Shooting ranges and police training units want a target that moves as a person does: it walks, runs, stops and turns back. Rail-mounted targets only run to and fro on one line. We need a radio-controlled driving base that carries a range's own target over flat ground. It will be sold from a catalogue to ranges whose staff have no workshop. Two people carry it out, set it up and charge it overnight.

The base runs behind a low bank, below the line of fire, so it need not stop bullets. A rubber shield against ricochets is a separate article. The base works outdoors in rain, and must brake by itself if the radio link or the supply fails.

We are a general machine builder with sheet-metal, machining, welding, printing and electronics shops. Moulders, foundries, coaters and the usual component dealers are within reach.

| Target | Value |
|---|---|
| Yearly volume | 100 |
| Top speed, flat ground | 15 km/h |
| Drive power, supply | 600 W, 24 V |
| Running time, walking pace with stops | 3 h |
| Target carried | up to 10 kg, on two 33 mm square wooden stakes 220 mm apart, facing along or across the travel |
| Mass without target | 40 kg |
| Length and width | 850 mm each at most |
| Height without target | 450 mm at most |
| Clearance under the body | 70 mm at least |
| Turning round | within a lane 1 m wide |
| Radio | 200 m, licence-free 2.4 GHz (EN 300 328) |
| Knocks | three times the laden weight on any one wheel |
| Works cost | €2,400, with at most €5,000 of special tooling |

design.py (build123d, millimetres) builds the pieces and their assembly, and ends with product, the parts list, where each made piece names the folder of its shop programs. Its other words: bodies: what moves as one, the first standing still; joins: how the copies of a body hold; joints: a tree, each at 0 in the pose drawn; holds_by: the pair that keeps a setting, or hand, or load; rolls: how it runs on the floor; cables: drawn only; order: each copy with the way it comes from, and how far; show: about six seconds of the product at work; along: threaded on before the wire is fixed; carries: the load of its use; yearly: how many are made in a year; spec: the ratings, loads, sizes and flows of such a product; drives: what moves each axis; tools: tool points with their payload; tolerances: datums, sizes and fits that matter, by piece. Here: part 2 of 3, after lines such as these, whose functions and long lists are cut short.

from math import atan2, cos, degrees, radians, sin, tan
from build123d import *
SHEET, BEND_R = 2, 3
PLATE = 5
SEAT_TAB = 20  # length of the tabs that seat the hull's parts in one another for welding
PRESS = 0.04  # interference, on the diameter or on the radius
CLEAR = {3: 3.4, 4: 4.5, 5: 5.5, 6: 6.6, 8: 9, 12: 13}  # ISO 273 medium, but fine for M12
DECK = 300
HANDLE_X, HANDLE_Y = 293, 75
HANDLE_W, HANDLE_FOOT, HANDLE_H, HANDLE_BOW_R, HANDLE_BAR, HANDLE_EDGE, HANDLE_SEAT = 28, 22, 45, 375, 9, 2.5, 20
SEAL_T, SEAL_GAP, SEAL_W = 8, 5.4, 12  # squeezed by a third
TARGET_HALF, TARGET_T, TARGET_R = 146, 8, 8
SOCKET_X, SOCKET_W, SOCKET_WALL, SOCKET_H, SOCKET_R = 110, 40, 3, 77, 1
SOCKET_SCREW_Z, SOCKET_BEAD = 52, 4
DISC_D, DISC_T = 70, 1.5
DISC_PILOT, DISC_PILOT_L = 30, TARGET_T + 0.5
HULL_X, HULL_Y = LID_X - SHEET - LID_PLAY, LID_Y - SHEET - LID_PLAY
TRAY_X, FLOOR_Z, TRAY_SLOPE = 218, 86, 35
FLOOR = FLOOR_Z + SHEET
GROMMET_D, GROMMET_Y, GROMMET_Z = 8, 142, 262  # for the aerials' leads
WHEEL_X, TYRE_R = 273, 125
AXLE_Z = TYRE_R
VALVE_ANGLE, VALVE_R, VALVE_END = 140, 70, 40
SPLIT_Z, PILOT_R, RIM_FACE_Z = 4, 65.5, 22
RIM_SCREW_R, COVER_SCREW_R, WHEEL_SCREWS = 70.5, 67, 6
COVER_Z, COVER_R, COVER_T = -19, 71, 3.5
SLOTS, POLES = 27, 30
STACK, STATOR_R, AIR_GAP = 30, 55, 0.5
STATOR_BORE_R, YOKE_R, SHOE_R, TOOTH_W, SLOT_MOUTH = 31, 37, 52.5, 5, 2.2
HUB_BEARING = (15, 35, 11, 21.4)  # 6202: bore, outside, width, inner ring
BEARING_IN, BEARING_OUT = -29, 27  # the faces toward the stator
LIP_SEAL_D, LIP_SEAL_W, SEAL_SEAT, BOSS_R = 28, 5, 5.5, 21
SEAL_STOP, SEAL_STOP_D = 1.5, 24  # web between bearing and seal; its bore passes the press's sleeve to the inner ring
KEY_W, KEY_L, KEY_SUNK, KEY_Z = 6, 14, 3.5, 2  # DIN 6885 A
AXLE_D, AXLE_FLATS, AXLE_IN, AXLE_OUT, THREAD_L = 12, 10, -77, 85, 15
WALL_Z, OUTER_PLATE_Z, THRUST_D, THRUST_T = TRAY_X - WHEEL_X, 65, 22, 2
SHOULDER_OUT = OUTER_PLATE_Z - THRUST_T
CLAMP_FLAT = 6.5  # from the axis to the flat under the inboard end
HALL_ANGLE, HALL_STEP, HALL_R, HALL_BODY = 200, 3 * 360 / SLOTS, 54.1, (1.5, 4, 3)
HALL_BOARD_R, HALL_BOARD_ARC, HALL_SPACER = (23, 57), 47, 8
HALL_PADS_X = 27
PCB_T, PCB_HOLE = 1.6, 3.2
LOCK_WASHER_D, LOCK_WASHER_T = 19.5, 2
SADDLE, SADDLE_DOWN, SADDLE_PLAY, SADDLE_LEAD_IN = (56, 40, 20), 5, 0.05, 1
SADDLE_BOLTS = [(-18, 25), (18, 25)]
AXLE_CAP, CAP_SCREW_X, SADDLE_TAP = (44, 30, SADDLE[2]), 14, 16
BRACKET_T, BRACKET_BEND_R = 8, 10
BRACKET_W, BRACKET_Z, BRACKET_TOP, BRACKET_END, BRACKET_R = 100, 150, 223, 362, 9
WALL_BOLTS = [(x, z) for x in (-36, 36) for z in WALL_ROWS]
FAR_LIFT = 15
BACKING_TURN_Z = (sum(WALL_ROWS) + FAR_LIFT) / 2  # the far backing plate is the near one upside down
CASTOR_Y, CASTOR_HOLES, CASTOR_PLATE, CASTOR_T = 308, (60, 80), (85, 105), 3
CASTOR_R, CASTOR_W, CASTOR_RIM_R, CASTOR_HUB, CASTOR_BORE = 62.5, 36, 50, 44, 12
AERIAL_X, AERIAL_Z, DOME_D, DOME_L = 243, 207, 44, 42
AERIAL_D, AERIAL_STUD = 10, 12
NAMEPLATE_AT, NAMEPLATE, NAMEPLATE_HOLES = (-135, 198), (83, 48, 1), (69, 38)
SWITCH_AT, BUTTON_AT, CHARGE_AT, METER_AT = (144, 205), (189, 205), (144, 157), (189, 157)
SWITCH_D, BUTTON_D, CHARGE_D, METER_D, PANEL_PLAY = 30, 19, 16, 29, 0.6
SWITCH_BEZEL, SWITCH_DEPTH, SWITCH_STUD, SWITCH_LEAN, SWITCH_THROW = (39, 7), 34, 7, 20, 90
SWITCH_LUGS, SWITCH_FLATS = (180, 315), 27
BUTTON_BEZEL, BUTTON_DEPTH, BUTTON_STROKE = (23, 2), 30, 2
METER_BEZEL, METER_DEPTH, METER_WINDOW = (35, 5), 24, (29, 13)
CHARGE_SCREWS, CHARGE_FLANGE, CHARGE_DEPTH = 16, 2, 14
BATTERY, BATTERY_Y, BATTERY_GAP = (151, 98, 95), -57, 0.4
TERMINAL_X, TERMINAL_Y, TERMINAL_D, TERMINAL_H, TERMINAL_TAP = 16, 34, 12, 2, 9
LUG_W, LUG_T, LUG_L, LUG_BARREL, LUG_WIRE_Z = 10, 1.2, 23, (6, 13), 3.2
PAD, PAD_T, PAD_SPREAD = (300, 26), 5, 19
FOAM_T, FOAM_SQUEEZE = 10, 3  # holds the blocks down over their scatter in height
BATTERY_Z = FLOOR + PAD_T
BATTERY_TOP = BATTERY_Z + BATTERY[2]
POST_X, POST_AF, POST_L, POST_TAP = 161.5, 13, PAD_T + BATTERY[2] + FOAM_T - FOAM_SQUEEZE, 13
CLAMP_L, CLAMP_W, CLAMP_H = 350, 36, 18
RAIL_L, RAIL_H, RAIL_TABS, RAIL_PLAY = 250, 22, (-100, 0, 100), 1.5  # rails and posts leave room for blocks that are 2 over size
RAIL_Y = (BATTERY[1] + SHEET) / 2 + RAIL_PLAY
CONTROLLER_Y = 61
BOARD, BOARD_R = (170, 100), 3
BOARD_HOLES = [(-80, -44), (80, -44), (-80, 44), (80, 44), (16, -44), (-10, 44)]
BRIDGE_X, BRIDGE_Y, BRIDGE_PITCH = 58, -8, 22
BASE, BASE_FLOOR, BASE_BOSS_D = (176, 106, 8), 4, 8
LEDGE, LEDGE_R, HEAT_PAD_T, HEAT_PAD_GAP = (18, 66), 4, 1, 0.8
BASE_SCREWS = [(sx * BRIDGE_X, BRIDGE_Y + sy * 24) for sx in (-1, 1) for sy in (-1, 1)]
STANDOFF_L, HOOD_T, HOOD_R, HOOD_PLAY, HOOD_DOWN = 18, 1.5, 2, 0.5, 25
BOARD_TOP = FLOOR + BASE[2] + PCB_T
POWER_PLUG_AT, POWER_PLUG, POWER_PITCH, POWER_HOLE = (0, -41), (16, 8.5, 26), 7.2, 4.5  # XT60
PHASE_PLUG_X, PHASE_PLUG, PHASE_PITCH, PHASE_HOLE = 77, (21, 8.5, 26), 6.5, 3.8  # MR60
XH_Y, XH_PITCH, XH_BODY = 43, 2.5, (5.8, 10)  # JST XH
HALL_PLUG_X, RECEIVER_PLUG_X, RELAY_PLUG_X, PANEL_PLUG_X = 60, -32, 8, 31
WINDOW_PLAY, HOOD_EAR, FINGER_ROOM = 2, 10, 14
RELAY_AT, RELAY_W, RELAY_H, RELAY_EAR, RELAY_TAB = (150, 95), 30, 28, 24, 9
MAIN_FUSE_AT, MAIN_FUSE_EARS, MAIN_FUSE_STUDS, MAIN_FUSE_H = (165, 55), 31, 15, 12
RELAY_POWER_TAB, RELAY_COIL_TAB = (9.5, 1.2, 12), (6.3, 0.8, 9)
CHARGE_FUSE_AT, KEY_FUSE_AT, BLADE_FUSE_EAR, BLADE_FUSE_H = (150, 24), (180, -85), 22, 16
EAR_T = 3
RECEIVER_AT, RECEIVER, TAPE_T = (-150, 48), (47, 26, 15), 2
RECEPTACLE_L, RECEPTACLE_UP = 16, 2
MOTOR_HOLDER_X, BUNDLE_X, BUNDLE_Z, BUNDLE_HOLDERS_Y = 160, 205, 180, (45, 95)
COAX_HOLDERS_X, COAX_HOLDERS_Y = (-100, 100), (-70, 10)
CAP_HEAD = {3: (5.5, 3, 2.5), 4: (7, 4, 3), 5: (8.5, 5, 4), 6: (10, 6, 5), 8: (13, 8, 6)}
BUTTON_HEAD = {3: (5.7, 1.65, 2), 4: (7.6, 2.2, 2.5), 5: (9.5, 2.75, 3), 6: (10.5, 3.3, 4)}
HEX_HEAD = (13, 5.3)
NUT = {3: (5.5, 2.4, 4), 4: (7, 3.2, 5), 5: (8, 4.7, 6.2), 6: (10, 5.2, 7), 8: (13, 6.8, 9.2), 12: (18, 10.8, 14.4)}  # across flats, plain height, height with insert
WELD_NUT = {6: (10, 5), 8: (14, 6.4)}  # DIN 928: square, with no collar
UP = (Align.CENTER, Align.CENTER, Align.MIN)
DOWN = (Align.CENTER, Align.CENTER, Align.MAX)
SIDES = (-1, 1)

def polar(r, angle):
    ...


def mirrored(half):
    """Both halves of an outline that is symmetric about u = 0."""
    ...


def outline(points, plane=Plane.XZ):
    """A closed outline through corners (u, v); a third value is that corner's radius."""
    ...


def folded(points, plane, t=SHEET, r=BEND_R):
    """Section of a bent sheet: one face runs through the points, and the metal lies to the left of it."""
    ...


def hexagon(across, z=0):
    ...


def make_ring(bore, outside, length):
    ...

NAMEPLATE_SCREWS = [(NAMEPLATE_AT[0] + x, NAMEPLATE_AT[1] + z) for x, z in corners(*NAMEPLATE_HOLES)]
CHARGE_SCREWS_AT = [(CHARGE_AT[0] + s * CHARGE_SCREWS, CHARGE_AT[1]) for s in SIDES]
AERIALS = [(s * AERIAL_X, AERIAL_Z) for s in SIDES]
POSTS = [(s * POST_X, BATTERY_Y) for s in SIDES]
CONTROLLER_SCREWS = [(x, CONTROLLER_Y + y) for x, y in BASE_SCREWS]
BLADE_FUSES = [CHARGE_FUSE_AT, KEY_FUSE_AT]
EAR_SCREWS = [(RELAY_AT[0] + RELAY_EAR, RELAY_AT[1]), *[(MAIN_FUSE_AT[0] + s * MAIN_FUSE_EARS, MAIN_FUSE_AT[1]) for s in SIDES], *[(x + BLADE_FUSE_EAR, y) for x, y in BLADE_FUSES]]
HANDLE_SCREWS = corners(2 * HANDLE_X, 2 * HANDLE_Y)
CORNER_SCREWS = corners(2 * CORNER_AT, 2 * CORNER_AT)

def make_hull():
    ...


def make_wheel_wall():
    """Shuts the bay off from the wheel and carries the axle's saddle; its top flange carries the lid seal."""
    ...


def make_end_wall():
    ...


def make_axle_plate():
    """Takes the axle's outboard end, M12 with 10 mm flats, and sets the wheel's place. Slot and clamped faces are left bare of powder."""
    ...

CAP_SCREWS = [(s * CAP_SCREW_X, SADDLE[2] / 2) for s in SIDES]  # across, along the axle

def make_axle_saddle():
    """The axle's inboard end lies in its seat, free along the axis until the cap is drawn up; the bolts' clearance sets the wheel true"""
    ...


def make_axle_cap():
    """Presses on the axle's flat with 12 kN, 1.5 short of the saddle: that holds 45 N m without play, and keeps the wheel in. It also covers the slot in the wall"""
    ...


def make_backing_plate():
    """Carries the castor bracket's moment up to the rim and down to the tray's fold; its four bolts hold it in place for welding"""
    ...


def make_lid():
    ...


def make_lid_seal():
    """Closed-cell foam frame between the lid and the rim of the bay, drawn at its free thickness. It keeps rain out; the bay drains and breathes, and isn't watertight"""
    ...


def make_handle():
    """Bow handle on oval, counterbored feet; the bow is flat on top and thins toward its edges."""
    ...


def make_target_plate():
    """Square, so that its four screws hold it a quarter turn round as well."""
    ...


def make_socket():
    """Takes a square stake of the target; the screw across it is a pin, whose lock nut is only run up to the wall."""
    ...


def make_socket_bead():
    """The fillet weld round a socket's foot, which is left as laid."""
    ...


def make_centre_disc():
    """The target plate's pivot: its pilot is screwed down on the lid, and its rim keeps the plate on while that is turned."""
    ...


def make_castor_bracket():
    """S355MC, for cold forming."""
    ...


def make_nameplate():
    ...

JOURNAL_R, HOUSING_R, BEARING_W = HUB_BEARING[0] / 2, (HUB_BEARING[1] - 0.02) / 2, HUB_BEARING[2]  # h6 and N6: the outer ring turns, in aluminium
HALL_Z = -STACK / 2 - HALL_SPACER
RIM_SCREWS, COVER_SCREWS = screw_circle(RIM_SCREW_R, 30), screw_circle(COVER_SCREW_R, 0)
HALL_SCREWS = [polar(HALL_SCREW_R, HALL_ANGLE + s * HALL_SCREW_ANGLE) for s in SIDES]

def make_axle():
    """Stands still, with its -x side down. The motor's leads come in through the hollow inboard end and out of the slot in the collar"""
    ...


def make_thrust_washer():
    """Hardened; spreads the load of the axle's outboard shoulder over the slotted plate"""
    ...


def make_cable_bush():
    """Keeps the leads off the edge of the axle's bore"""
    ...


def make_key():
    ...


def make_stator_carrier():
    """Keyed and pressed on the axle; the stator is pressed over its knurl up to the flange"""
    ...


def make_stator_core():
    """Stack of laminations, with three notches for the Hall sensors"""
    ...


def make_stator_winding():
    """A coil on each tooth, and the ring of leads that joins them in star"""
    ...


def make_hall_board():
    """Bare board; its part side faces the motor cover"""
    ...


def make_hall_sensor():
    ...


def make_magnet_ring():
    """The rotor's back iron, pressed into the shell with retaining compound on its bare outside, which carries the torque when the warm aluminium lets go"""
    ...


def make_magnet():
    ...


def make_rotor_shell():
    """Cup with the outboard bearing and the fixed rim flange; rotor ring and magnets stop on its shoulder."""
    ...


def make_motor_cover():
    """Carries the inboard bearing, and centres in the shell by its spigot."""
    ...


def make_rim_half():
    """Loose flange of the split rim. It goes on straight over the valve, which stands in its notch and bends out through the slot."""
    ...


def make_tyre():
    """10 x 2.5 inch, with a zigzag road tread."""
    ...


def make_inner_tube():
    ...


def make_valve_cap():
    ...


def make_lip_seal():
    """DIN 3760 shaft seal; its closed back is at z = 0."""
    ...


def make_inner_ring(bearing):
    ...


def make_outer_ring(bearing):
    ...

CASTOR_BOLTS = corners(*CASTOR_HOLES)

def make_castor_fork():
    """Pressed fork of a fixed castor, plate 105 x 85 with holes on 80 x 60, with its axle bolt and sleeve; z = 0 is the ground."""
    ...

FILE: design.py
def make_castor_centre():
    """Ribbed wheel centre; its ball bearings are left undrawn"""
    bore, hub, half = CASTOR_BORE / 2 + 0.05, 16, CASTOR_W / 2
    section = [(bore, CASTOR_HUB / 2), (hub, CASTOR_HUB / 2), (hub + 1, 3, 2), (CASTOR_RIM_R - 6, 3, 2), (CASTOR_RIM_R - 5, half), (CASTOR_RIM_R, half)]
    with BuildPart() as centre:
        revolve(outline(section + [(r, -z, *rest) for r, z, *rest in section[::-1]]), Axis.Z)
        with PolarLocations((hub + CASTOR_RIM_R) / 2 - 2, 6):
            Box(CASTOR_RIM_R - hub, 3, CASTOR_W - 16)
    return centre.part


def make_castor_tread():
    half = CASTOR_W / 2
    with BuildPart() as tread:
        with BuildSketch(Plane.XZ) as section:
            with BuildLine():
                crown = ThreePointArc((CASTOR_R - 1.5, half - 1), (CASTOR_R, 0), (CASTOR_R - 1.5, 1 - half))
                Polyline(crown @ 1, (CASTOR_RIM_R, -half), (CASTOR_RIM_R, half), crown @ 0)
            make_face()
            fillet(section.vertices().group_by(Axis.X)[-1], 4)
        revolve(axis=Axis.Z)
    return tread.part


# ---------------------------------------------------------------- panel fittings: z = 0 is the outside of the panel


def make_aerial():
    """Dome on a threaded stud, outside the steel; the receiver listens on whichever of the two hears better."""
    r = DOME_D / 2
    with BuildPart() as aerial:
        revolve(outline([(0, -AERIAL_STUD), (AERIAL_D / 2, -AERIAL_STUD), (AERIAL_D / 2, 0), (r - 4, 0), (r - 4, 13, 5), (r + 0.5, 20, 9), (r - 2, 33, 14), (r - 10, DOME_L, 2),
                         (9.5, DOME_L), (9, DOME_L - 0.6), (0, DOME_L - 0.6)]), Axis.Z)
    return aerial.part


def make_main_switch():
    """The two flats on its body keep it from turning in the panel."""
    d, h = SWITCH_BEZEL
    with BuildPart() as switch:
        revolve(outline([(0, -SWITCH_DEPTH), (SWITCH_D / 2, -SWITCH_DEPTH), (SWITCH_D / 2, 0), (d / 2, 0), (d / 2, h, 1.5), (d / 2 - 2.5, h), (d / 2 - 2.5, h - 1), (4, h - 1), (4, -3.8), (6, -3.8), (6, -6), (0, -6)]), Axis.Z)
        with Locations([(s * (SWITCH_FLATS + SWITCH_D) / 2, 0) for s in SIDES]):
            Box(SWITCH_D, SWITCH_D, SWITCH_DEPTH, align=DOWN, mode=Mode.SUBTRACT)
        with Locations([Rot(0, 0, angle) * Pos(d / 2, 0) for angle in SWITCH_LUGS]):
            Box(3, 5, h - 2, align=UP)
        with Locations([(s * SWITCH_STUD, 0, -SWITCH_DEPTH) for s in SIDES]):
            Cylinder(2.5, 10, align=DOWN)
    return switch.part


def make_switch_knob():
    """Bar knob; its tip points along -y."""
    with BuildPart() as knob:
        extrude(outline([(-8.5, 14, 7), (8.5, 14, 7), (6.5, -19, 5), (-6.5, -19, 5)], Plane.XY.offset(SWITCH_BEZEL[1] + 0.2)), 9, dir=(0, 0, 1))
        fillet(knob.edges().group_by(Axis.Z)[-1], 2)
        with Locations((0, -12, SWITCH_BEZEL[1] + 9.2)):
            Hole(1.2, 1)
        with Locations((0, 0, -5.9)):
            Cylinder(3.95, SWITCH_BEZEL[1] + 7, align=UP)
            Cylinder(5.9, 2, align=UP)
    return knob.part


def make_power_button():
    d, h = BUTTON_BEZEL
    with BuildPart() as button:
        revolve(outline([(0, -BUTTON_DEPTH), (BUTTON_D / 2, -BUTTON_DEPTH), (BUTTON_D / 2, 0), (d / 2, 0), (d / 2, 0.6), (d / 2 - 2, h), (8, h), (8, -3), (8.6, -3), (8.6, -5 - BUTTON_STROKE), (0, -5 - BUTTON_STROKE)]), Axis.Z)
        with Locations([(s * 4, 0, -BUTTON_DEPTH) for s in SIDES]):
            Box(0.6, 2.8, 6, align=DOWN)
    return button.part


def make_button_plunger():
    with BuildPart() as plunger:
        revolve(outline([(0, -5), (8.55, -5), (8.55, -3), (7.95, -3), (7.95, BUTTON_BEZEL[1], 0.5), (0, BUTTON_BEZEL[1])]), Axis.Z)
    return plunger.part


def make_charge_socket():
    """GX16 socket with a lozenge flange."""
    with BuildPart() as socket:
        extrude(outline([(CHARGE_SCREWS + 7.5, 0, 4), (0, 16, 12), (-CHARGE_SCREWS - 7.5, 0, 4), (0, -16, 12)], Plane.XY), CHARGE_FLANGE, dir=(0, 0, 1))
        with Locations([(s * CHARGE_SCREWS, 0) for s in SIDES]):
            Hole(CLEAR[3] / 2)
        with Locations((0, 0, -CHARGE_DEPTH)):
            Cylinder(CHARGE_D / 2, CHARGE_DEPTH + 9, align=UP)
            with PolarLocations(4, 3, 90):
                Cylinder(1, 4, align=DOWN)
        with Locations((0, 0, 9)):
            Hole(6.2, 8)
    return socket.part


def make_socket_cap():
    with BuildPart() as cap:
        revolve(outline([(0, 9), (CHARGE_D / 2, 9), (CHARGE_D / 2, 3), (9.5, 3), (9.5, 12, 1), (6.5, 12), (6.5, 11), (0, 11)]), Axis.Z)
    return cap.part


def make_voltmeter():
    d, h = METER_BEZEL
    with BuildPart() as meter:
        revolve(outline([(0, -METER_DEPTH), (METER_D / 2, -METER_DEPTH), (METER_D / 2, 0), (d / 2, 0), (d / 2, h, 1), (d / 2 - 1.5, h), (d / 2 - 1.5, h - 0.5), (0, h - 0.5)]), Axis.Z)
        with Locations((0, 0, h - 3.5)):
            Box(*METER_WINDOW, 3, align=UP, mode=Mode.SUBTRACT)
        with Locations([(s * 5, 0, -METER_DEPTH) for s in SIDES]):
            Box(0.8, 6.3, 7, align=DOWN)
    return meter.part


def make_meter_display():
    with BuildPart() as display:
        with Locations((0, 0, METER_BEZEL[1] - 3.5)):
            Box(*METER_WINDOW, 2.8, align=UP)
    return display.part


def make_panel_nut(d, across):
    with BuildPart() as nut:
        extrude(hexagon(across), 4)
        Hole(d / 2)
    return nut.part


# ---------------------------------------------------------------- batteries and electrics


def make_battery():
    """Both M5 insert terminals are at the end that is at x = 0, plus at +y."""
    length, width, height = BATTERY
    with BuildPart() as battery:
        with BuildSketch():
            with Locations((length / 2, 0)):
                RectangleRounded(length, width, 3)
        extrude(amount=height)
        with Locations((length / 2, 0, height - 14)):  # seam of the lid
            Box(length + 2, width + 2, 1, mode=Mode.SUBTRACT)
            Box(length - 2, width - 2, 1)
        with Locations([(TERMINAL_X, s * TERMINAL_Y, height) for s in SIDES]):
            Cylinder(TERMINAL_D / 2, TERMINAL_H, align=UP)
            Hole(5 / 2, TERMINAL_TAP - TERMINAL_H)
    return battery.part


def make_ring_lug():
    """Crimped tube lug; its barrel points along +y."""
    d, length = LUG_BARREL
    with BuildPart() as lug:
        with BuildSketch():
            SlotCenterPoint((0, 4), (0, 0), LUG_W)
        extrude(amount=LUG_T)
        Hole(5.3 / 2)
        with Locations(Plane.XZ.offset(-LUG_L) * Pos(0, LUG_WIRE_Z)):
            Cylinder(d / 2, length, align=UP)
    return lug.part


def make_receptacle(tab):
    """Insulated crimp receptacle; z = 0 is the foot of its tab."""
    width, thickness, length = tab
    with BuildPart() as receptacle:
        with BuildSketch(Plane.XY.offset(RECEPTACLE_UP)):
            RectangleRounded(width + 2.7, 5, 1.5)
        extrude(amount=RECEPTACLE_L)
        Box(width, thickness - PRESS, length, align=UP, mode=Mode.SUBTRACT)
    return receptacle.part


def make_battery_pad():
    with BuildPart() as pad:
        with BuildSketch():
            RectangleRounded(*PAD, 3)
        extrude(amount=PAD_T)
    return pad.part


def make_clamp_pad():
    with BuildPart() as pad:
        with BuildSketch():
            RectangleRounded(*PAD, 3)
        extrude(amount=FOAM_T)
    return pad.part


def make_battery_rail():
    """Stands on edge; its tabs are welded into the floor from below."""
    with BuildPart() as rail:
        with BuildSketch():
            with Locations([(x, 0) for x in RAIL_TABS]):
                Rectangle(SEAT_TAB, 2 * SHEET)
            add(outline(mirrored([(RAIL_L / 2, 0), (RAIL_L / 2, RAIL_H, 5)]), Plane.XY))
        extrude(amount=SHEET)
    return rail.part


def make_battery_post():
    with BuildPart() as post:
        extrude(hexagon(POST_AF), POST_L)
        for z, align in ((0, UP), (POST_L, DOWN)):
            with Locations((0, 0, z)):
                Cylinder(6 / 2, POST_TAP, align=align, mode=Mode.SUBTRACT)
                Cylinder(5 / 2, POST_TAP + 3, align=align, mode=Mode.SUBTRACT)
    return post.part


def make_battery_clamp():
    with BuildPart() as clamp:
        extrude(folded(mirrored([(-CLAMP_W / 2, CLAMP_H), (-CLAMP_W / 2, 0)]), Plane.YZ), CLAMP_L / 2, both=True)
        with Locations([(s * POST_X, 0) for s in SIDES]):
            Hole(CLEAR[6] / 2)
    return clamp.part


LEDGES = [(s * BRIDGE_X, BRIDGE_Y) for s in SIDES]


def xh_length(poles):
    return (poles + 1) * XH_PITCH


def make_controller_base():
    """Leads the bridges' heat from its two ledges into the floor."""
    with BuildPart() as base:
        with BuildSketch():
            Rectangle(*BASE[:2])
        extrude(amount=BASE_FLOOR)
        with BuildSketch():
            with Locations(LEDGES):
                RectangleRounded(*LEDGE, LEDGE_R)
        extrude(amount=BASE[2] - HEAT_PAD_GAP)
        with Locations(BOARD_HOLES):
            Cylinder(BASE_BOSS_D / 2, BASE[2], align=UP)
            Hole(3 / 2)
        with Locations(BASE_SCREWS):
            Hole(4 / 2)
    return base.part


def make_heat_pad():
    with BuildPart() as pad:
        Box(LEDGE[0] - 2, LEDGE[1] - 2, HEAT_PAD_T, align=UP)
    return pad.part


def make_controller_board():
    """Bare board of the dual brushless controller."""
    with BuildPart() as board:
        with BuildSketch():
            RectangleRounded(*BOARD, BOARD_R)
        extrude(amount=PCB_T)
        with Locations(BOARD_HOLES):
            Hole(PCB_HOLE / 2)
        with Locations(POWER_PLUG_AT), GridLocations(POWER_PITCH, 0, 2, 1):
            Hole(POWER_HOLE / 2)
        with Locations([(s * PHASE_PLUG_X, BRIDGE_Y) for s in SIDES]), GridLocations(0, PHASE_PITCH, 1, 3):
            Hole(PHASE_HOLE / 2)
    return board.part


def make_standoff():
    with BuildPart() as standoff:
        extrude(hexagon(5.5), STANDOFF_L)
        Cylinder(3 / 2, 8, align=DOWN)
        with Locations((0, 0, STANDOFF_L)):
            Hole(3 / 2, 7)
    return standoff.part


def make_controller_hood():
    """Folded cover with windows for the power plugs, and cut back from the row of signal plugs; z = 0 is its inside."""
    x, y = BASE[0] / 2 + HOOD_PLAY + HOOD_T, BASE[1] / 2 + HOOD_PLAY + HOOD_T
    knuckle, low = HOOD_R + HOOD_T, HOOD_T - HOOD_DOWN
    windows = [(POWER_PLUG_AT, POWER_PLUG[:2])] + [((s * PHASE_PLUG_X, BRIDGE_Y), PHASE_PLUG[1::-1]) for s in SIDES]
    ears = sorted(hx for hx, hy in BOARD_HOLES if hy > 0)
    with BuildPart() as hood:
        extrude(folded([(0, HOOD_T), (-y, HOOD_T), (-y, low)], Plane.YZ, HOOD_T, HOOD_R), x - knuckle - 1, both=True)
        extrude(folded(mirrored([(x, low), (x, HOOD_T)]), Plane.XZ, HOOD_T, HOOD_R), y - knuckle - 1, both=True)
        with BuildSketch():
            for at, (w, h) in windows:
                with Locations(at):
                    RectangleRounded(w + 2 * WINDOW_PLAY, h + 2 * WINDOW_PLAY, 2)
            for left, right in zip(ears, ears[1:]):
                with Locations(((left + right) / 2, y)):
                    RectangleRounded(right - left - HOOD_EAR, 2 * (y - XH_Y + FINGER_ROOM), 4)
        extrude(amount=HOOD_T, mode=Mode.SUBTRACT)
        with Locations(BOARD_HOLES):
            Hole(CLEAR[3] / 2)
    return hood.part


def make_power_plug(size, poles, pitch, hole):
    """Board socket with its plug in it; the two cut corners key it."""
    length, width, height = size
    with BuildPart() as plug:
        with BuildSketch() as section:
            Rectangle(length, width)
            chamfer(section.vertices().group_by(Axis.X)[0], 2.5)
        extrude(amount=height)
        with Locations((0, 0, 16)):
            Box(length + 2, width + 2, 0.6, mode=Mode.SUBTRACT)
            Box(length - 4, width - 2, 0.6)
        with GridLocations(pitch, 0, poles, 1):
            Cylinder(hole / 2 - 0.15, PCB_T + 1.2, align=DOWN)
    return plug.part


def make_xh_plug(poles):
    """JST XH header with its housing in it."""
    width, height = XH_BODY
    with BuildPart() as plug:
        Box(xh_length(poles), width, 7, align=UP)
        Box(xh_length(poles) - 1.8, width - 1.6, height, align=UP)
        with Locations([(s * (poles - 1) * XH_PITCH / 2, -width / 2, 7) for s in SIDES]):  # keys
            Box(1, 1.6, 4, align=DOWN, mode=Mode.SUBTRACT)
    return plug.part


CONTACT_TABS, COIL_TABS = [(s * RELAY_TAB, 0) for s in SIDES], [(0, s * RELAY_TAB) for s in SIDES]  # 87 and 30, 85 and 86


def make_relay():
    with BuildPart() as relay:
        with BuildSketch():
            RectangleRounded(RELAY_W, RELAY_W, 2)
        extrude(amount=RELAY_H)
        with BuildSketch():
            with Locations((RELAY_EAR - 8, 0)):
                SlotCenterToCenter(16, 14)
        extrude(amount=EAR_T)
        with Locations((RELAY_EAR, 0)):
            Hole(CLEAR[4] / 2)
        for places, tab in ((CONTACT_TABS, RELAY_POWER_TAB), (COIL_TABS, RELAY_COIL_TAB)):
            with Locations([(x, y, RELAY_H) for x, y in places]):
                Box(*tab, align=UP)
    return relay.part


def make_main_fuse_holder():
    with BuildPart() as holder:
        with BuildSketch():
            SlotCenterToCenter(2 * MAIN_FUSE_EARS, 14)
        extrude(amount=EAR_T)
        with BuildSketch():
            RectangleRounded(2 * MAIN_FUSE_STUDS + 18, 22, 3)
        extrude(amount=MAIN_FUSE_H)
        with Locations([(s * MAIN_FUSE_EARS, 0) for s in SIDES]):
            Hole(CLEAR[4] / 2)
        with Locations([(s * MAIN_FUSE_STUDS, 0, MAIN_FUSE_H) for s in SIDES]):
            Cylinder(5 / 2, 10, align=UP)
    return holder.part


def make_main_fuse():
    """MIDI bolt-down fuse."""
    with BuildPart() as fuse:
        Box(2 * MAIN_FUSE_STUDS + 11, 12, 1, align=UP)
        Box(15, 12, 7, align=UP)
        with Locations([(s * MAIN_FUSE_STUDS, 0) for s in SIDES]):
            Hole(CLEAR[5] / 2)
    return fuse.part


def make_blade_fuse_holder():
    with BuildPart() as holder:
        with BuildSketch():
            with Locations((BLADE_FUSE_EAR - 8, 0)):
                SlotCenterToCenter(16, 12)
        extrude(amount=EAR_T)
        Box(30, 12, BLADE_FUSE_H, align=UP)
        with Locations((BLADE_FUSE_EAR, 0)):
            Hole(CLEAR[4] / 2)
        with Locations([(s * 4.6, 0, BLADE_FUSE_H) for s in SIDES]):
            Box(5.2, 0.7 - PRESS, 6.5, align=DOWN, mode=Mode.SUBTRACT)
    return holder.part


def make_blade_fuse():
    """ATO blade fuse."""
    with BuildPart() as fuse:
        Box(19, 5, 12, align=UP)
        with Locations([(s * 4.6, 0) for s in SIDES]):
            Box(5.2, 0.7, 6.5, align=DOWN)
    return fuse.part


def make_receiver():
    length, width, height = RECEIVER
    with BuildPart() as receiver:
        with BuildSketch():
            RectangleRounded(length, width, 3)
        extrude(amount=height)
        with Locations((length / 2 - 7, 0, height)):  # well of the channel pins
            Box(9, width - 6, 3, align=DOWN, mode=Mode.SUBTRACT)
    return receiver.part


def make_receiver_tape():
    with BuildPart() as tape:
        Box(RECEIVER[0] - 5, RECEIVER[1] - 2, TAPE_T, align=UP)
    return tape.part


def make_grommet(blind=False):
    """Its groove takes the wheel wall, from z = 0 to the sheet's thickness."""
    r, lip = GROMMET_D / 2, GROMMET_D / 2 + 1.5
    with BuildPart() as grommet:
        revolve(outline([(0, -2), (lip, -2, 1.5), (lip, 0), (r, 0), (r, SHEET), (lip, SHEET), (lip, SHEET + 2, 1.5), (0, SHEET + 2)]), Axis.Z)
        with Locations((0, 0, -2)):
            Cylinder(1.5, SHEET + (3 if blind else 4), align=UP, mode=Mode.SUBTRACT)
    return grommet.part


def make_cable_holder(height, bore):
    """Open ring on a foot; the leads run along x and snap in from the top."""
    with BuildPart() as holder:
        Box(14, 14, 2, align=UP)
        Box(6, 4, height - bore / 2 - 0.5, align=UP)
        with BuildSketch(Plane.YZ):
            with Locations((0, height)):
                Circle(bore / 2 + 1.5)
                Circle(bore / 2, mode=Mode.SUBTRACT)
                Rectangle(2, bore, align=(Align.CENTER, Align.MIN), mode=Mode.SUBTRACT)
        extrude(amount=3, both=True)
    return holder.part


# ---------------------------------------------------------------- standard parts


def shank(d, length):
    return [(0, -length), (d / 2 - 0.4, -length), (d / 2, 0.4 - length), (d / 2, 0)]


def make_cap_screw(d, length):
    across, height, key = CAP_HEAD[d]
    with BuildPart() as screw:
        revolve(outline(shank(d, length) + [(across / 2, 0), (across / 2, 0.9 * height), (0.45 * across, height), (0, height)]), Axis.Z)
        extrude(hexagon(key, height), -0.55 * height, mode=Mode.SUBTRACT)
    return screw.part


def make_button_screw(d, length):
    across, height, key = BUTTON_HEAD[d]
    with BuildPart() as screw:
        revolve(outline(shank(d, length) + [(across / 2, 0), (across / 2, 0.15 * height), (0.32 * across, height, 0.4 * height), (0, height)]), Axis.Z)
        extrude(hexagon(key, height), -0.6 * height, mode=Mode.SUBTRACT)
    return screw.part


def make_sunk_screw(d, length, key):
    r = 1.12 * d
    with BuildPart() as screw:
        revolve(outline(shank(d, length)[:-1] + [(d / 2, d / 2 - r), (r, 0), (0, 0)]), Axis.Z)
        extrude(hexagon(key), -0.44 * d, mode=Mode.SUBTRACT)
    return screw.part


def crowned(across, height):
    """Section that takes the corners off a hexagon."""
    r, drop = across / 2, across / 16
    return outline([(0, 0), (r, 0), (1.16 * r, drop), (1.16 * r, height - drop), (r, height), (0, height)])


def make_hex_bolt(length):
    with BuildPart() as bolt:
        extrude(hexagon(HEX_HEAD[0]), HEX_HEAD[1])
        revolve(crowned(*HEX_HEAD), Axis.Z, mode=Mode.INTERSECT)
        revolve(outline(shank(8, length) + [(0, 0)]), Axis.Z)
    return bolt.part


def make_nut(d, insert=False):
    across, height, tall = NUT[d]
    with BuildPart() as nut:
        extrude(hexagon(across), height)
        revolve(crowned(across, height), Axis.Z, mode=Mode.INTERSECT)
        if insert:
            with Locations((0, 0, height)):
                Cone(0.47 * across, 0.4 * across, tall - height, align=UP)
        Hole(d / 2)
    return nut.part


def make_weld_nut(d):
    across, height = WELD_NUT[d]
    with BuildPart() as nut:
        Box(across, across, height, align=UP)
        Hole(d / 2)
    return nut.part


# ---------------------------------------------------------------- places

FLIP, HALF_TURN = Rot(180, 0, 0), Rot(0, 0, 180)
ENDS = [HALF_TURN, Location()]  # left, right
AXLES = [end * Pos(WHEEL_X, 0, AXLE_Z) * Rot(0, 90, 0) * HALF_TURN for end in ENDS]  # x up, z outboard
MOUNTS = [axle * Rot(0, 0, -90) for axle in AXLES]  # y up, z outboard
WHEELS = [axle * Rot(0, 0, VALVE_ANGLE) for axle in AXLES]
FACES = [Location(), Pos(0, 0, FAR_LIFT) * HALF_TURN]  # near, far
CASTORS = [face * Pos(0, -CASTOR_Y, 0) for face in FACES]
CASTOR_AXLES = [castor * Pos(0, 0, CASTOR_R) * Rot(0, 90, 0) for castor in CASTORS]
CONTROLLER = Pos(0, CONTROLLER_Y, FLOOR)
ON_BOARD = Pos(0, CONTROLLER_Y, BOARD_TOP)
BATTERIES = [Pos(0, BATTERY_Y, BATTERY_Z) * end * Pos(BATTERY_GAP / 2, 0, 0) for end in ENDS]
TERMINALS = [at * Pos(TERMINAL_X, s * TERMINAL_Y, BATTERY[2] + TERMINAL_H) * Rot(0, 0, 90 - 90 * s) for at in BATTERIES for s in SIDES]  # minus, plus
SOCKETS = [Pos(s * SOCKET_X, 0, DECK + TARGET_T) for s in SIDES]
BACKINGS = [Location(), HALF_TURN * Pos(0, 0, 2 * BACKING_TURN_Z) * Rot(0, 180, 0)]
SADDLE_Z = WALL_Z - SHEET - SADDLE[2]
OUTER_NUT_Z = OUTER_PLATE_Z + PLATE


def panel(at, out=0):
    """On the outside of the panel face, z pointing out."""
    return Pos(at[0], -HULL_Y - out, at[1]) * Rot(90, 0, 0)


def behind(at, depth=0):
    """On the inside of the panel face, z pointing in."""
    return panel(at, -SHEET - depth) * FLIP


def in_wall(side, y):
    """In a grommet's hole, z pointing outboard."""
    return Pos(side * (TRAY_X - SHEET), y, GROMMET_Z) * Rot(0, side * 90, 0)


def both_ways(inboard, outboard):
    """Two places on an axle, each with z pointing away from the wheel."""
    return [Pos(0, 0, inboard) * FLIP, Pos(0, 0, outboard)]


if __name__ == "__main__":
    wheel_wall, end_wall, axle_plate, backing_plate, weld_nut = make_wheel_wall(), make_end_wall(), make_axle_plate(), make_backing_plate(), make_weld_nut(8)
    saddle, axle_cap, bracket, handle, socket, bead = make_axle_saddle(), make_axle_cap(), make_castor_bracket(), make_handle(), make_socket(), make_socket_bead()
    corner_nut, corner_screw, stake_screw = make_weld_nut(6), make_sunk_screw(6, 16, 4), make_button_screw(6, 50)
    axle, key, carrier, core, winding = make_axle(), make_key(), make_stator_carrier(), make_stator_core(), make_stator_winding()
    hall_board, hall_sensor, hall_spacer = make_hall_board(), make_hall_sensor(), make_ring(PCB_HOLE, 5, HALL_SPACER)
    shell, motor_cover, rim_half, magnet_ring, magnet = make_rotor_shell(), make_motor_cover(), make_rim_half(), make_magnet_ring(), make_magnet()
    tyre, tube, valve_cap, lip_seal = make_tyre(), make_inner_tube(), make_valve_cap(), make_lip_seal()
    hub_inner, hub_outer = make_inner_ring(HUB_BEARING), make_outer_ring(HUB_BEARING)
    lock_washer, axle_nut, cable_bush = make_ring(CLEAR[12], LOCK_WASHER_D, LOCK_WASHER_T), make_nut(12), make_cable_bush()
    fork, centre, tread = make_castor_fork(), make_castor_centre(), make_castor_tread()
    aerial, aerial_nut, grommet, blind_grommet = make_aerial(), make_panel_nut(AERIAL_D, 14), make_grommet(), make_grommet(blind=True)
    battery, pad, rail, post, ring_lug, receptacle = make_battery(), make_battery_pad(), make_battery_rail(), make_battery_post(), make_ring_lug(), make_receptacle(RELAY_COIL_TAB)
    power_receptacle, fuse_holder, blade_fuse, thrust_washer = make_receptacle(RELAY_POWER_TAB), make_blade_fuse_holder(), make_blade_fuse(), make_thrust_washer()
    tall_holder, low_holder = make_cable_holder(AXLE_Z - FLOOR, 8), make_cable_holder(TRAY_X - SHEET - BUNDLE_X, 10)
    heat_pad, standoff, phase_plug, hall_plug = make_heat_pad(), make_standoff(), make_power_plug(PHASE_PLUG, 3, PHASE_PITCH, PHASE_HOLE), make_xh_plug(5)
    wall_bolt, castor_bolt, saddle_bolt, cap_screw, handle_screw = make_hex_bolt(25), make_hex_bolt(20), make_hex_bolt(30), make_cap_screw(6, 45), make_cap_screw(8, 35)
    cover_screw, rim_screw, hall_screw = make_cap_screw(4, 12), make_cap_screw(5, 30), make_cap_screw(3, 16)
    m3_screw, base_screw, ear_screw, post_screw = make_button_screw(3, 8), make_button_screw(4, 8), make_button_screw(4, 12), make_button_screw(6, 12)
    flange_screw, hood_screw, terminal_screw = make_button_screw(3, 10), make_button_screw(3, 6), make_button_screw(5, 8)
    m3_nut, m4_nut, m5_nut, m6_nut, m8_nut = make_nut(3, True), make_nut(4, True), make_nut(5, True), make_nut(6, True), make_nut(8)

    assembly = Compound(children=[
        Location() * make_hull(),  # Hull-1
        *[end * wheel_wall for end in ENDS],  # Wheel wall
        *[end * end_wall for end in ENDS],  # End wall
        *[at * Pos(0, 0, OUTER_PLATE_Z) * axle_plate for at in MOUNTS],  # Axle plate
        *[face * panel((0, 0), -SHEET - PLATE) * backing_plate for face in BACKINGS],  # Backing plate
        *[face * behind(at, PLATE) * weld_nut for face in FACES for at in WALL_BOLTS],  # Weld nut
        *[Pos(x, y, DECK - 2 * SHEET) * FLIP * weld_nut for x, y in HANDLE_SCREWS],  # Weld nut
        Pos(0, 0, DECK - SHEET) * FLIP * weld_nut,  # Weld nut-13
        *[at * Pos(x, y, WALL_Z) * weld_nut for at in MOUNTS for x, y in SADDLE_BOLTS],  # Weld nut
        *[Pos(0, BATTERY_Y + s * RAIL_Y + SHEET / 2, FLOOR) * Rot(90, 0, 0) * rail for s in SIDES],  # Battery rail

        Location() * make_lid(),  # Lid-1
        Pos(0, 0, DECK - SHEET - SEAL_T) * make_lid_seal(),  # Lid seal-1

        *[Pos(s * HANDLE_X, 0, DECK) * handle for s in SIDES],  # Handle
        *[Pos(x, y, DECK + HANDLE_SEAT) * handle_screw for x, y in HANDLE_SCREWS],  # Handle screw, thread lock
        *[Pos(x, y, DECK - SHEET) * FLIP * corner_nut for x, y in CORNER_SCREWS],  # Corner weld nut
        Pos(0, 0, DECK) * make_target_plate(),  # Target plate-1
        *[at * socket for at in SOCKETS],  # Target socket
        *[at * bead for at in SOCKETS],  # Socket weld bead
        *[at * Pos(0, -SOCKET_W / 2, SOCKET_SCREW_Z) * Rot(90, 0, 0) * stake_screw for at in SOCKETS],  # Stake screw
        *[at * Pos(0, SOCKET_W / 2, SOCKET_SCREW_Z) * Rot(-90, 0, 0) * m6_nut for at in SOCKETS],  # Stake nut
        *[Pos(x, y, DECK + TARGET_T - 0.03) * corner_screw for x, y in CORNER_SCREWS],  # Corner screw, thread lock
        Pos(0, 0, DECK + DISC_PILOT_L) * make_centre_disc(),  # Centre disc-1
        Pos(0, 0, DECK + DISC_PILOT_L + DISC_T - 0.04) * make_sunk_screw(8, 20, 5),  # Centre screw, thread lock-1

        *[at * axle for at in AXLES],  # Axle
        *[at * Pos(0, 0, KEY_Z) * key for at in AXLES],  # Key
        *[at * carrier for at in AXLES],  # Stator carrier
        *[at * core for at in AXLES],  # Motor stator
        *[at * winding for at in AXLES],  # Stator winding
        *[at * Rot(0, 0, HALL_ANGLE + k * HALL_STEP) * Pos(HALL_R, 0, -STACK / 2) * hall_sensor for at in AXLES for k in (-1, 0, 1)],  # Hall sensor
        *[at * Pos(x, y, HALL_Z) * hall_spacer for at in AXLES for x, y in HALL_SCREWS],  # Hall spacer
        *[at * Rot(0, 0, HALL_ANGLE) * Pos(0, 0, HALL_Z) * FLIP * hall_board for at in AXLES],  # Hall encoder board
        *[at * Pos(x, y, HALL_Z - PCB_T) * FLIP * hall_screw for at in AXLES for x, y in HALL_SCREWS],  # Hall screw, thread lock
        *[at * seat * hub_inner for at in AXLES for seat in both_ways(BEARING_IN, BEARING_OUT)],  # Hub bearing inner
        *[at * seat * hub_outer for at in WHEELS for seat in both_ways(BEARING_IN, BEARING_OUT)],  # Hub bearing outer
        *[at * seat * Pos(0, 0, BEARING_W + SEAL_STOP + LIP_SEAL_W) * FLIP * lip_seal for at in WHEELS for seat in both_ways(BEARING_IN, BEARING_OUT)],  # Lip seal
        *[at * shell for at in WHEELS],  # Rotor shell
        *[at * magnet_ring for at in WHEELS],  # Rotor ring
        *[at * Rot(0, 0, k * 360 / POLES) * magnet for at in WHEELS for k in range(POLES)],  # Rotor magnet
        *[at * motor_cover for at in WHEELS],  # Motor cover
        *[at * Pos(x, y, COVER_Z - COVER_T) * FLIP * cover_screw for at in WHEELS for x, y in COVER_SCREWS],  # Cover screw, thread lock
        *[at * tyre for at in WHEELS],  # Tyre
        *[at * tube for at in WHEELS],  # Inner tube
        *[at * Pos(VALVE_R, 0, VALVE_END) * valve_cap for at in WHEELS],  # Valve cap
        *[at * rim_half for at in WHEELS],  # Rim half
        *[at * Pos(x, y, RIM_FACE_Z) * rim_screw for at in WHEELS for x, y in RIM_SCREWS],  # Rim screw, thread lock
        *[at * Pos(0, 0, SHOULDER_OUT) * thrust_washer for at in AXLES],  # Thrust washer
        *[at * Pos(0, 0, AXLE_IN) * cable_bush for at in AXLES],  # Cable bush
        *[at * Pos(0, 0, SADDLE_Z) * saddle for at in MOUNTS],  # Axle saddle
        *[at * Pos(x, y, SADDLE_Z) * FLIP * saddle_bolt for at in MOUNTS for x, y in SADDLE_BOLTS],  # Saddle bolt, thread lock
        *[at * Pos(0, 0, SADDLE_Z) * axle_cap for at in MOUNTS],  # Axle cap
        *[at * Pos(x, -CLAMP_FLAT - AXLE_CAP[1], SADDLE_Z + z) * Rot(90, 0, 0) * cap_screw for at in MOUNTS for x, z in CAP_SCREWS],  # Cap screw, thread lock
        *[at * Pos(0, 0, OUTER_NUT_Z) * lock_washer for at in AXLES],  # Lock washer
        *[at * Pos(0, 0, OUTER_NUT_Z + LOCK_WASHER_T) * axle_nut for at in AXLES],  # Axle nut

        *[face * bracket for face in FACES],  # Castor bracket
        *[face * panel(at, BRACKET_T) * wall_bolt for face in FACES for at in WALL_BOLTS],  # Bracket bolt, thread lock
        *[at * fork for at in CASTORS],  # Castor fork
        *[at * Pos(x, y, BRACKET_Z + BRACKET_T) * castor_bolt for at in CASTORS for x, y in CASTOR_BOLTS],  # Castor bolt, thread lock
        *[at * Pos(x, y, BRACKET_Z - CASTOR_T) * FLIP * Rot(0, 0, 30) * m8_nut for at in CASTORS for x, y in CASTOR_BOLTS],  # Castor nut
        *[at * centre for at in CASTOR_AXLES],  # Castor wheel
        *[at * tread for at in CASTOR_AXLES],  # Castor tread

        *[panel(at) * aerial for at in AERIALS],  # Aerial
        *[behind(at) * aerial_nut for at in AERIALS],  # Aerial nut
        *[in_wall(s, -GROMMET_Y) * grommet for s in SIDES],  # Grommet
        *[in_wall(s, GROMMET_Y) * blind_grommet for s in SIDES],  # Blind grommet
        panel(NAMEPLATE_AT) * make_nameplate(),  # Nameplate-1
        *[panel(at, NAMEPLATE[2]) * m3_screw for at in NAMEPLATE_SCREWS],  # Nameplate screw
        *[behind(at) * m3_nut for at in NAMEPLATE_SCREWS + CHARGE_SCREWS_AT],  # Panel lock nut
        panel(SWITCH_AT) * make_main_switch(),  # Main switch-1
        panel(SWITCH_AT) * Rot(0, 0, SWITCH_LEAN) * make_switch_knob(),  # Switch knob-1
        behind(SWITCH_AT) * make_panel_nut(SWITCH_D, 36),  # Switch nut-1
        panel(BUTTON_AT) * make_power_button(),  # Power button-1
        panel(BUTTON_AT) * make_button_plunger(),  # Button plunger-1
        behind(BUTTON_AT) * make_panel_nut(BUTTON_D, 22),  # Button nut-1
        panel(CHARGE_AT) * make_charge_socket(),  # Charge socket-1
        panel(CHARGE_AT) * make_socket_cap(),  # Charge socket cap-1
        *[panel(at, CHARGE_FLANGE) * flange_screw for at in CHARGE_SCREWS_AT],  # Flange screw
        panel(METER_AT) * make_voltmeter(),  # Voltmeter-1
        panel(METER_AT) * make_meter_display(),  # Voltmeter display-1
        behind(METER_AT) * make_panel_nut(METER_D, 34),  # Voltmeter nut-1

        *[Pos(0, BATTERY_Y + s * PAD_SPREAD, FLOOR) * pad for s in SIDES],  # Battery pad
        Pos(0, BATTERY_Y, FLOOR + POST_L - FOAM_T) * make_clamp_pad(),  # Clamp pad-1
        *[at * battery for at in BATTERIES],  # Battery
        *[Pos(x, y, FLOOR) * Rot(0, 0, 30) * post for x, y in POSTS],  # Battery post
        Pos(0, BATTERY_Y, FLOOR + POST_L) * make_battery_clamp(),  # Battery clamp-1
        *[Pos(x, y, FLOOR_Z) * FLIP * post_screw for x, y in POSTS],  # Post screw, thread lock
        *[Pos(x, y, FLOOR + POST_L + SHEET) * post_screw for x, y in POSTS],  # Post screw, thread lock
        *[at * ring_lug for at in TERMINALS],  # Ring lug
        *[at * Pos(0, 0, LUG_T) * terminal_screw for at in TERMINALS],  # Terminal screw, nylon patch
        *[Pos(RELAY_AT[0] + x, RELAY_AT[1] + y, FLOOR + RELAY_H) * receptacle for x, y in COIL_TABS],  # Coil receptacle
        *[Pos(RELAY_AT[0] + x, RELAY_AT[1] + y, FLOOR + RELAY_H) * power_receptacle for x, y in CONTACT_TABS],  # Power receptacle

        CONTROLLER * make_controller_base(),  # Controller base-1
        *[Pos(x, y, FLOOR_Z) * FLIP * base_screw for x, y in CONTROLLER_SCREWS],  # Controller screw, thread lock
        *[CONTROLLER * Pos(x, y, BASE[2] - HEAT_PAD_T) * heat_pad for x, y in LEDGES],  # Thermal pad
        CONTROLLER * Pos(0, 0, BASE[2]) * make_controller_board(),  # Controller board-1
        *[ON_BOARD * Pos(x, y) * standoff for x, y in BOARD_HOLES],  # Standoff
        ON_BOARD * Pos(POWER_PLUG_AT) * make_power_plug(POWER_PLUG, 2, POWER_PITCH, POWER_HOLE),  # Power plug-1
        *[ON_BOARD * Pos(s * PHASE_PLUG_X, BRIDGE_Y) * Rot(0, 0, s * 90) * phase_plug for s in SIDES],  # Phase plug
        *[ON_BOARD * Pos(s * HALL_PLUG_X, XH_Y) * hall_plug for s in SIDES],  # Hall plug
        ON_BOARD * Pos(RECEIVER_PLUG_X, XH_Y) * make_xh_plug(4),  # Receiver plug-1
        ON_BOARD * Pos(RELAY_PLUG_X, XH_Y) * make_xh_plug(2),  # Coil plug-1
        ON_BOARD * Pos(PANEL_PLUG_X, XH_Y) * make_xh_plug(6),  # Panel plug-1
        ON_BOARD * Pos(0, 0, STANDOFF_L) * make_controller_hood(),  # Controller hood-1
        *[ON_BOARD * Pos(x, y, STANDOFF_L + HOOD_T) * hood_screw for x, y in BOARD_HOLES],  # Hood screw, thread lock

        Pos(*RELAY_AT, FLOOR) * make_relay(),  # Relay-1
        Pos(*MAIN_FUSE_AT, FLOOR) * make_main_fuse_holder(),  # Main fuse holder-1
        Pos(*MAIN_FUSE_AT, FLOOR + MAIN_FUSE_H) * make_main_fuse(),  # Main fuse-1
        *[Pos(MAIN_FUSE_AT[0] + s * MAIN_FUSE_STUDS, MAIN_FUSE_AT[1], FLOOR + MAIN_FUSE_H + 1) * m5_nut for s in SIDES],  # Terminal nut
        *[Pos(*at, FLOOR) * fuse_holder for at in BLADE_FUSES],  # Blade fuse holder
        Pos(*CHARGE_FUSE_AT, FLOOR + BLADE_FUSE_H) * blade_fuse,  # Charge fuse-1
        Pos(*KEY_FUSE_AT, FLOOR + BLADE_FUSE_H) * blade_fuse,  # Key fuse-1
        *[Pos(s * MOTOR_HOLDER_X, 0, FLOOR) * tall_holder for s in SIDES],  # Motor lead holder
        *[Pos(TRAY_X - SHEET, y, BUNDLE_Z) * Rot(0, -90, 0) * Rot(0, 0, 90) * low_holder for y in BUNDLE_HOLDERS_Y],  # Harness holder
        *[Pos(SHEET - TRAY_X, y, GROMMET_Z) * Rot(0, 90, 0) * Rot(0, 0, 90) * low_holder for y in COAX_HOLDERS_Y],  # Harness holder
        *[behind((x, GROMMET_Z)) * low_holder for x in COAX_HOLDERS_X],  # Harness holder
        *[Pos(x, y, FLOOR_Z) * FLIP * ear_screw for x, y in EAR_SCREWS],  # Floor screw
        *[Pos(x, y, FLOOR + EAR_T) * m4_nut for x, y in EAR_SCREWS],  # Floor lock nut
        Pos(*RECEIVER_AT, FLOOR) * make_receiver_tape(),  # Receiver tape-1
        Pos(*RECEIVER_AT, FLOOR + TAPE_T) * make_receiver(),  # Receiver-1
    ])


# ---------------------------------------------------------------- harness
# Rails
#   24 V, 33 A (56 A for seconds): two 12 V 14 Ah blocks in series with bolted lugs, 40 A fuse, main switch, 70 A relay, XT60 plug; 6 mm2.
#   24 V key line, 0.3 A: main switch, 2 A fuse, latching power button, panel plug, resettable fuse. It alone feeds the relay's coil,
#     so releasing the button or opening the main switch cuts both drives off the battery. The voltmeter hangs on it too.
#   12 V, 0.4 A (gate drivers), 5 V, 0.6 A (Hall sensors, receiver) and 3.3 V (processor): converters on the controller board, good for 72 V.
#     Diodes feed them from the key line or from the motors' bus, so the turning wheels keep the controller alive when the supply is lost.
#   Charging, 2 A: socket, 5 A fuse, main fuse; its minus and its inhibit pin go to the panel plug.
#   The thin wires lie behind the 2 A or the 5 A fuse; the leads to those fuses are thick enough for the 40 A one.
# Loads
#   Each motor, 20 A rated (21.6 V at 15 km/h) and 28 A peak: a three-phase bridge on the controller board, MR60 plug, three 2 mm2 PTFE leads through the axle.
#     The bridge also brakes it: into the battery, or, if the key line drops or the bus passes 31 V, through its low sides into the winding. There is no parking brake.
#   Each Hall encoder: 5 V, ground and three inputs, in one five-core cable through the axle.
#   Receiver: 5 V, ground, speed and heading, in a four-core cable; a coaxial lead to each aerial. Loss of signal brakes the wheels.
#   Relay coil: low-side switch with a flyback diode on the controller board, two-core cable.


def lead(d, colour, *points):
    """A cable through corner points, each corner rounded to a little over three diameters."""
    points = [Vector(p) for p in points]
    ways = [(b - a).normalized() for a, b in zip(points, points[1:])]
    through = [(points[0], ways[0])]
    for corner, before, after in zip(points[1:], ways, ways[1:]):
        back = 3.5 * d * tan(radians(before.get_angle(after)) / 2)
        through += [(corner - before * back, before), (corner + after * back, after)]
    through.append((points[-1], ways[-1]))
    return {"d": d, "finish": f"{colour} rubber", "through": [["frame", [round(v, 2) for v in p], [round(v, 3) for v in way]] for p, way in through]}


HEAVY, PHASE, HALL_CABLE, LIGHT, MULTI = 4.3, 2.4, 3.4, 1.8, 3  # cable diameters; the lugs on studs and the slack for unplugging are left out
PHASES_IN_BORE = [("yellow", -1.65, 1.65, -20), ("green", 0.95, 1.65, -17), ("blue", -1.65, -0.95, -20)]  # x and y in the axle, z at the winding
HALL_IN_BORE = (1.35, -1.35, -16.2)
XH_TOP, PLUG_TOP = BOARD_TOP + XH_BODY[1], BOARD_TOP + POWER_PLUG[2]
XH_ROW = CONTROLLER_Y + XH_Y


def motor_leads(k):
    """Three phases and the sensor cable, side by side from the stator through the axle to the controller.
    In the axle's slot they lie in a glass-fibre sleeve and are potted with silicone, which are left out"""
    s = SIDES[k]

    def on_axle(*p):
        return (AXLES[k] * Pos(*p)).position

    def leaves_at(x, y):
        """The leads part from the bundle one by one, those nearest the controller first."""
        return 102 + 14 * (s * y < 0) + 7 * (x > 0)

    leads = []
    for n, (colour, x, y, z) in enumerate(PHASES_IN_BORE):
        pin_y, part = CONTROLLER_Y + BRIDGE_Y + (n - 1) * PHASE_PITCH, leaves_at(x, y)
        leads.append(lead(PHASE, colour, on_axle(3 - YOKE_R, y, z), on_axle(x, y, z), on_axle(x, y, part - WHEEL_X), (s * part, pin_y, 146), (s * PHASE_PLUG_X, pin_y, 146), (s * PHASE_PLUG_X, pin_y, PLUG_TOP)))
    x, y, z = HALL_IN_BORE
    part = leaves_at(x, y)
    leads.append(lead(HALL_CABLE, "black", on_axle(*polar(HALL_PADS_X, HALL_ANGLE), HALL_Z + HALL_CABLE / 2), on_axle(-15.5, y, z), on_axle(x, y, z), on_axle(x, y, part - WHEEL_X),
                      (s * part, XH_ROW, 134), (s * HALL_PLUG_X, XH_ROW, 134), (s * HALL_PLUG_X, XH_ROW, XH_TOP)))
    return leads


def aerial_lead(s):
    """From the stud, clear of the tyre, through the grommet, along the panel and the left wall to the receiver."""
    stud_y, x, z = AERIAL_STUD - HULL_Y, 1.2 * s - BUNDLE_X, GROMMET_Z + 1.2 * s
    y, low = RECEIVER_AT[1] + 6 * s, FLOOR + TAPE_T + RECEIVER[2] / 2
    arch = [(s * AERIAL_X, stud_y, AERIAL_Z), (s * AERIAL_X, stud_y + 10, AERIAL_Z), (s * (AERIAL_X - 8), -GROMMET_Y, GROMMET_Z)]
    bay = [(x, -GROMMET_Y, GROMMET_Z)] if s < 0 else [(-185, -GROMMET_Y, GROMMET_Z), (-185, -120, z), (x, -100, z)]
    return lead(LIGHT, "black", *arch, *bay, (x, y, z), (x, y, low), (RECEIVER_AT[0] - RECEIVER[0] / 2, y, low))


def harness():
    lug_x, lug_z = TERMINAL_X + BATTERY_GAP / 2, BATTERY_TOP + TERMINAL_H + LUG_WIRE_Z
    rear, front = BATTERY_Y + TERMINAL_Y + LUG_L, BATTERY_Y - TERMINAL_Y - LUG_L
    (fuse_x, fuse_y), fuse_z = MAIN_FUSE_AT, FLOOR + MAIN_FUSE_H + 10
    fuse_in, fuse_out = fuse_x - MAIN_FUSE_STUDS, fuse_x + MAIN_FUSE_STUDS
    (relay_x, relay_y), relay_z = RELAY_AT, FLOOR + RELAY_H + RECEPTACLE_UP + RECEPTACLE_L
    switch_in, switch_out, switch_y, row_z = SWITCH_AT[0] + SWITCH_STUD, SWITCH_AT[0] - SWITCH_STUD, SWITCH_DEPTH + 7 - HULL_Y, SWITCH_AT[1]
    button_x, button_y = BUTTON_AT[0], BUTTON_DEPTH + 6 - HULL_Y
    (charge_x, charge_z), charge_y = CHARGE_AT, CHARGE_DEPTH + 4 - HULL_Y
    (meter_x, meter_z), meter_y = METER_AT, METER_DEPTH + 7 - HULL_Y
    (small_x, small_y), (key_x, key_y), small_z = CHARGE_FUSE_AT, KEY_FUSE_AT, FLOOR + BLADE_FUSE_H
    plus, minus, power_y = POWER_PITCH / 2, -POWER_PITCH / 2, CONTROLLER_Y + POWER_PLUG_AT[1]
    (radio_x, radio_y), radio_z = RECEIVER_AT, FLOOR + TAPE_T + RECEIVER[2]
    pins_x = radio_x + RECEIVER[0] / 2 - 7

    def to_panel_plug(pin, above):
        x, z = PANEL_PLUG_X + (pin - 3.5) * XH_PITCH, BUNDLE_Z + above
        return (BUNDLE_X, -35, z), (BUNDLE_X, XH_ROW + 14, z), (x, XH_ROW + 14, z), (x, XH_ROW, z - 14), (x, XH_ROW, XH_TOP)

    return [
        lead(HEAVY, "red", (-lug_x, front, lug_z), (-lug_x, front - 17, lug_z), (lug_x, front - 17, lug_z), (lug_x, front, lug_z)),  # series link
        lead(HEAVY, "red", (lug_x, rear, lug_z), (lug_x, power_y, lug_z), (fuse_in, fuse_y, lug_z), (fuse_in, fuse_y, fuse_z)),  # battery to main fuse
        lead(HEAVY, "red", (fuse_out, fuse_y, fuse_z), (fuse_out, fuse_y, 236), (switch_in, switch_y, 236), (switch_in, switch_y, row_z + 2.5)),  # fuse to main switch
        lead(HEAVY, "red", (switch_out, switch_y, row_z + 2.5), (switch_out, switch_y, 242), (relay_x + RELAY_TAB, relay_y, 242), (relay_x + RELAY_TAB, relay_y, relay_z)),  # switch to relay
        lead(HEAVY, "red", (relay_x - RELAY_TAB, relay_y, relay_z), (relay_x - RELAY_TAB, relay_y, 160), (plus, power_y, 160), (plus, power_y, PLUG_TOP)),  # relay to controller
        lead(HEAVY, "black", (minus, power_y, PLUG_TOP), (minus, power_y, 150), (-lug_x, power_y, lug_z), (-lug_x, rear, lug_z)),  # controller to battery
        lead(HEAVY, "red", (switch_out, switch_y, row_z - 2.5), (switch_out, switch_y, 175), (key_x - 12, -114, 175), (key_x - 12, key_y, 140), (key_x - 12, key_y, small_z)),  # switch to key fuse
        lead(LIGHT, "red", (key_x + 12, key_y, small_z), (key_x + 12, key_y, 135), (button_x - 4, -100, 145), (button_x - 4, -100, row_z), (button_x - 4, button_y, row_z)),  # key fuse to button
        lead(LIGHT, "orange", (button_x + 4, button_y, row_z), (button_x + 4, -60, row_z), *to_panel_plug(1, 3.2)),  # key line
        lead(MULTI, "black", (meter_x, meter_y, meter_z), (meter_x, -80, meter_z), *to_panel_plug(2.5, 0.4)),  # voltmeter, two cores
        lead(MULTI, "grey", (charge_x, charge_y, charge_z - 2), (charge_x, -116, charge_z - 2), (BUNDLE_X, -112, charge_z - 14), *to_panel_plug(4.5, -3)),  # charger minus and inhibit
        lead(LIGHT, "red", (charge_x, charge_y, charge_z + 4), (charge_x, -114, charge_z + 4), (176, -114, charge_z + 4), (176, -10, charge_z + 4), (small_x - 12, small_y, 140), (small_x - 12, small_y, small_z)),  # charger plus
        lead(HEAVY, "red", (small_x + 12, small_y, small_z), (small_x + 12, small_y, 126), (fuse_out + 1, fuse_y - 7, 126), (fuse_out + 1, fuse_y - 7, fuse_z - 9)),  # charge fuse to main fuse
        *[lead(LIGHT, "white", (relay_x, relay_y + s * RELAY_TAB, relay_z), (relay_x, relay_y + s * RELAY_TAB, 149), (24 + 3 * s, XH_ROW - 16 + 2 * s, 149),
               (RELAY_PLUG_X + s * XH_PITCH / 2, XH_ROW, 138), (RELAY_PLUG_X + s * XH_PITCH / 2, XH_ROW, XH_TOP)) for s in SIDES],  # relay coil
        lead(MULTI, "grey", (pins_x, radio_y, radio_z - 3), (pins_x, radio_y, 156), (RECEIVER_PLUG_X, XH_ROW, 156), (RECEIVER_PLUG_X, XH_ROW, XH_TOP)),  # receiver
        *[aerial_lead(s) for s in SIDES],
    ]


# ---------------------------------------------------------------- product


def copies(name, first, last=None):
    return [f"{name}-{n}" for n in range(first, (last or first) + 1)]


def share(name, k, count=1):
    """The copies of a piece that belong to wheel or castor k."""
    return copies(name, k * count + 1, (k + 1) * count)


def put(names, way=None, travel=40):
    names = [names] if isinstance(names, str) else names
    return {"put": names, "from": way, "travel": travel} if way else {"put": names}


def thread(male, d, pitch, z0, z1, x=0, y=0):
    return {"male": male, "d": d, "pitch": pitch, "from": [x, y, z0], "to": [x, y, z1]}


def made(folder, material, finish, **more):
    return {"folder": folder, "material": material, "finish": finish, **more}


def bought(name, finish, material=None, grams=None, **more):
    return {"bought": name, "finish": finish, **({"material": material, "grams": grams} if material else {}), **more}


ABOVE, BELOW, NEAR, FAR = [0, 0, 1], [0, 0, -1], [0, -1, 0], [0, 1, 0]
STEEL, BLACK, DARK, ZINC = "mild steel S235", "#26272a paint", "blackened steel", "zinc steel"
ALUMINIUM, PLATE_STEEL = "aluminium 6061-T6", "structural steel S355"
STATOR = "wound stator 110 x 30, 27 slots, brushless 24 V 300 W, 0.45 N m/A"
CASTOR = "fixed castor 125 x 36, elastic tread, ball bearings, 150 high, plate 105 x 85, 200 kg"
SWITCH, BUTTON = "rotary battery switch 24 V 100 A with detent", "latching push button switch 19 mm, 24 V 5 A"
METER, CHARGE = "round voltmeter 29 mm, 6 to 30 V", "GX16 flanged charging socket, 3 poles, 5 A, with cap"


def wheel_copies(k):
    counts = {"Rotor shell": 1, "Rotor ring": 1, "Rotor magnet": POLES, "Motor cover": 1, "Cover screw, thread lock": WHEEL_SCREWS, "Hub bearing outer": 2, "Lip seal": 2,
              "Tyre": 1, "Inner tube": 1, "Valve cap": 1, "Rim half": 1, "Rim screw, thread lock": WHEEL_SCREWS}
    return [copy for name, count in counts.items() for copy in share(name, k, count)]
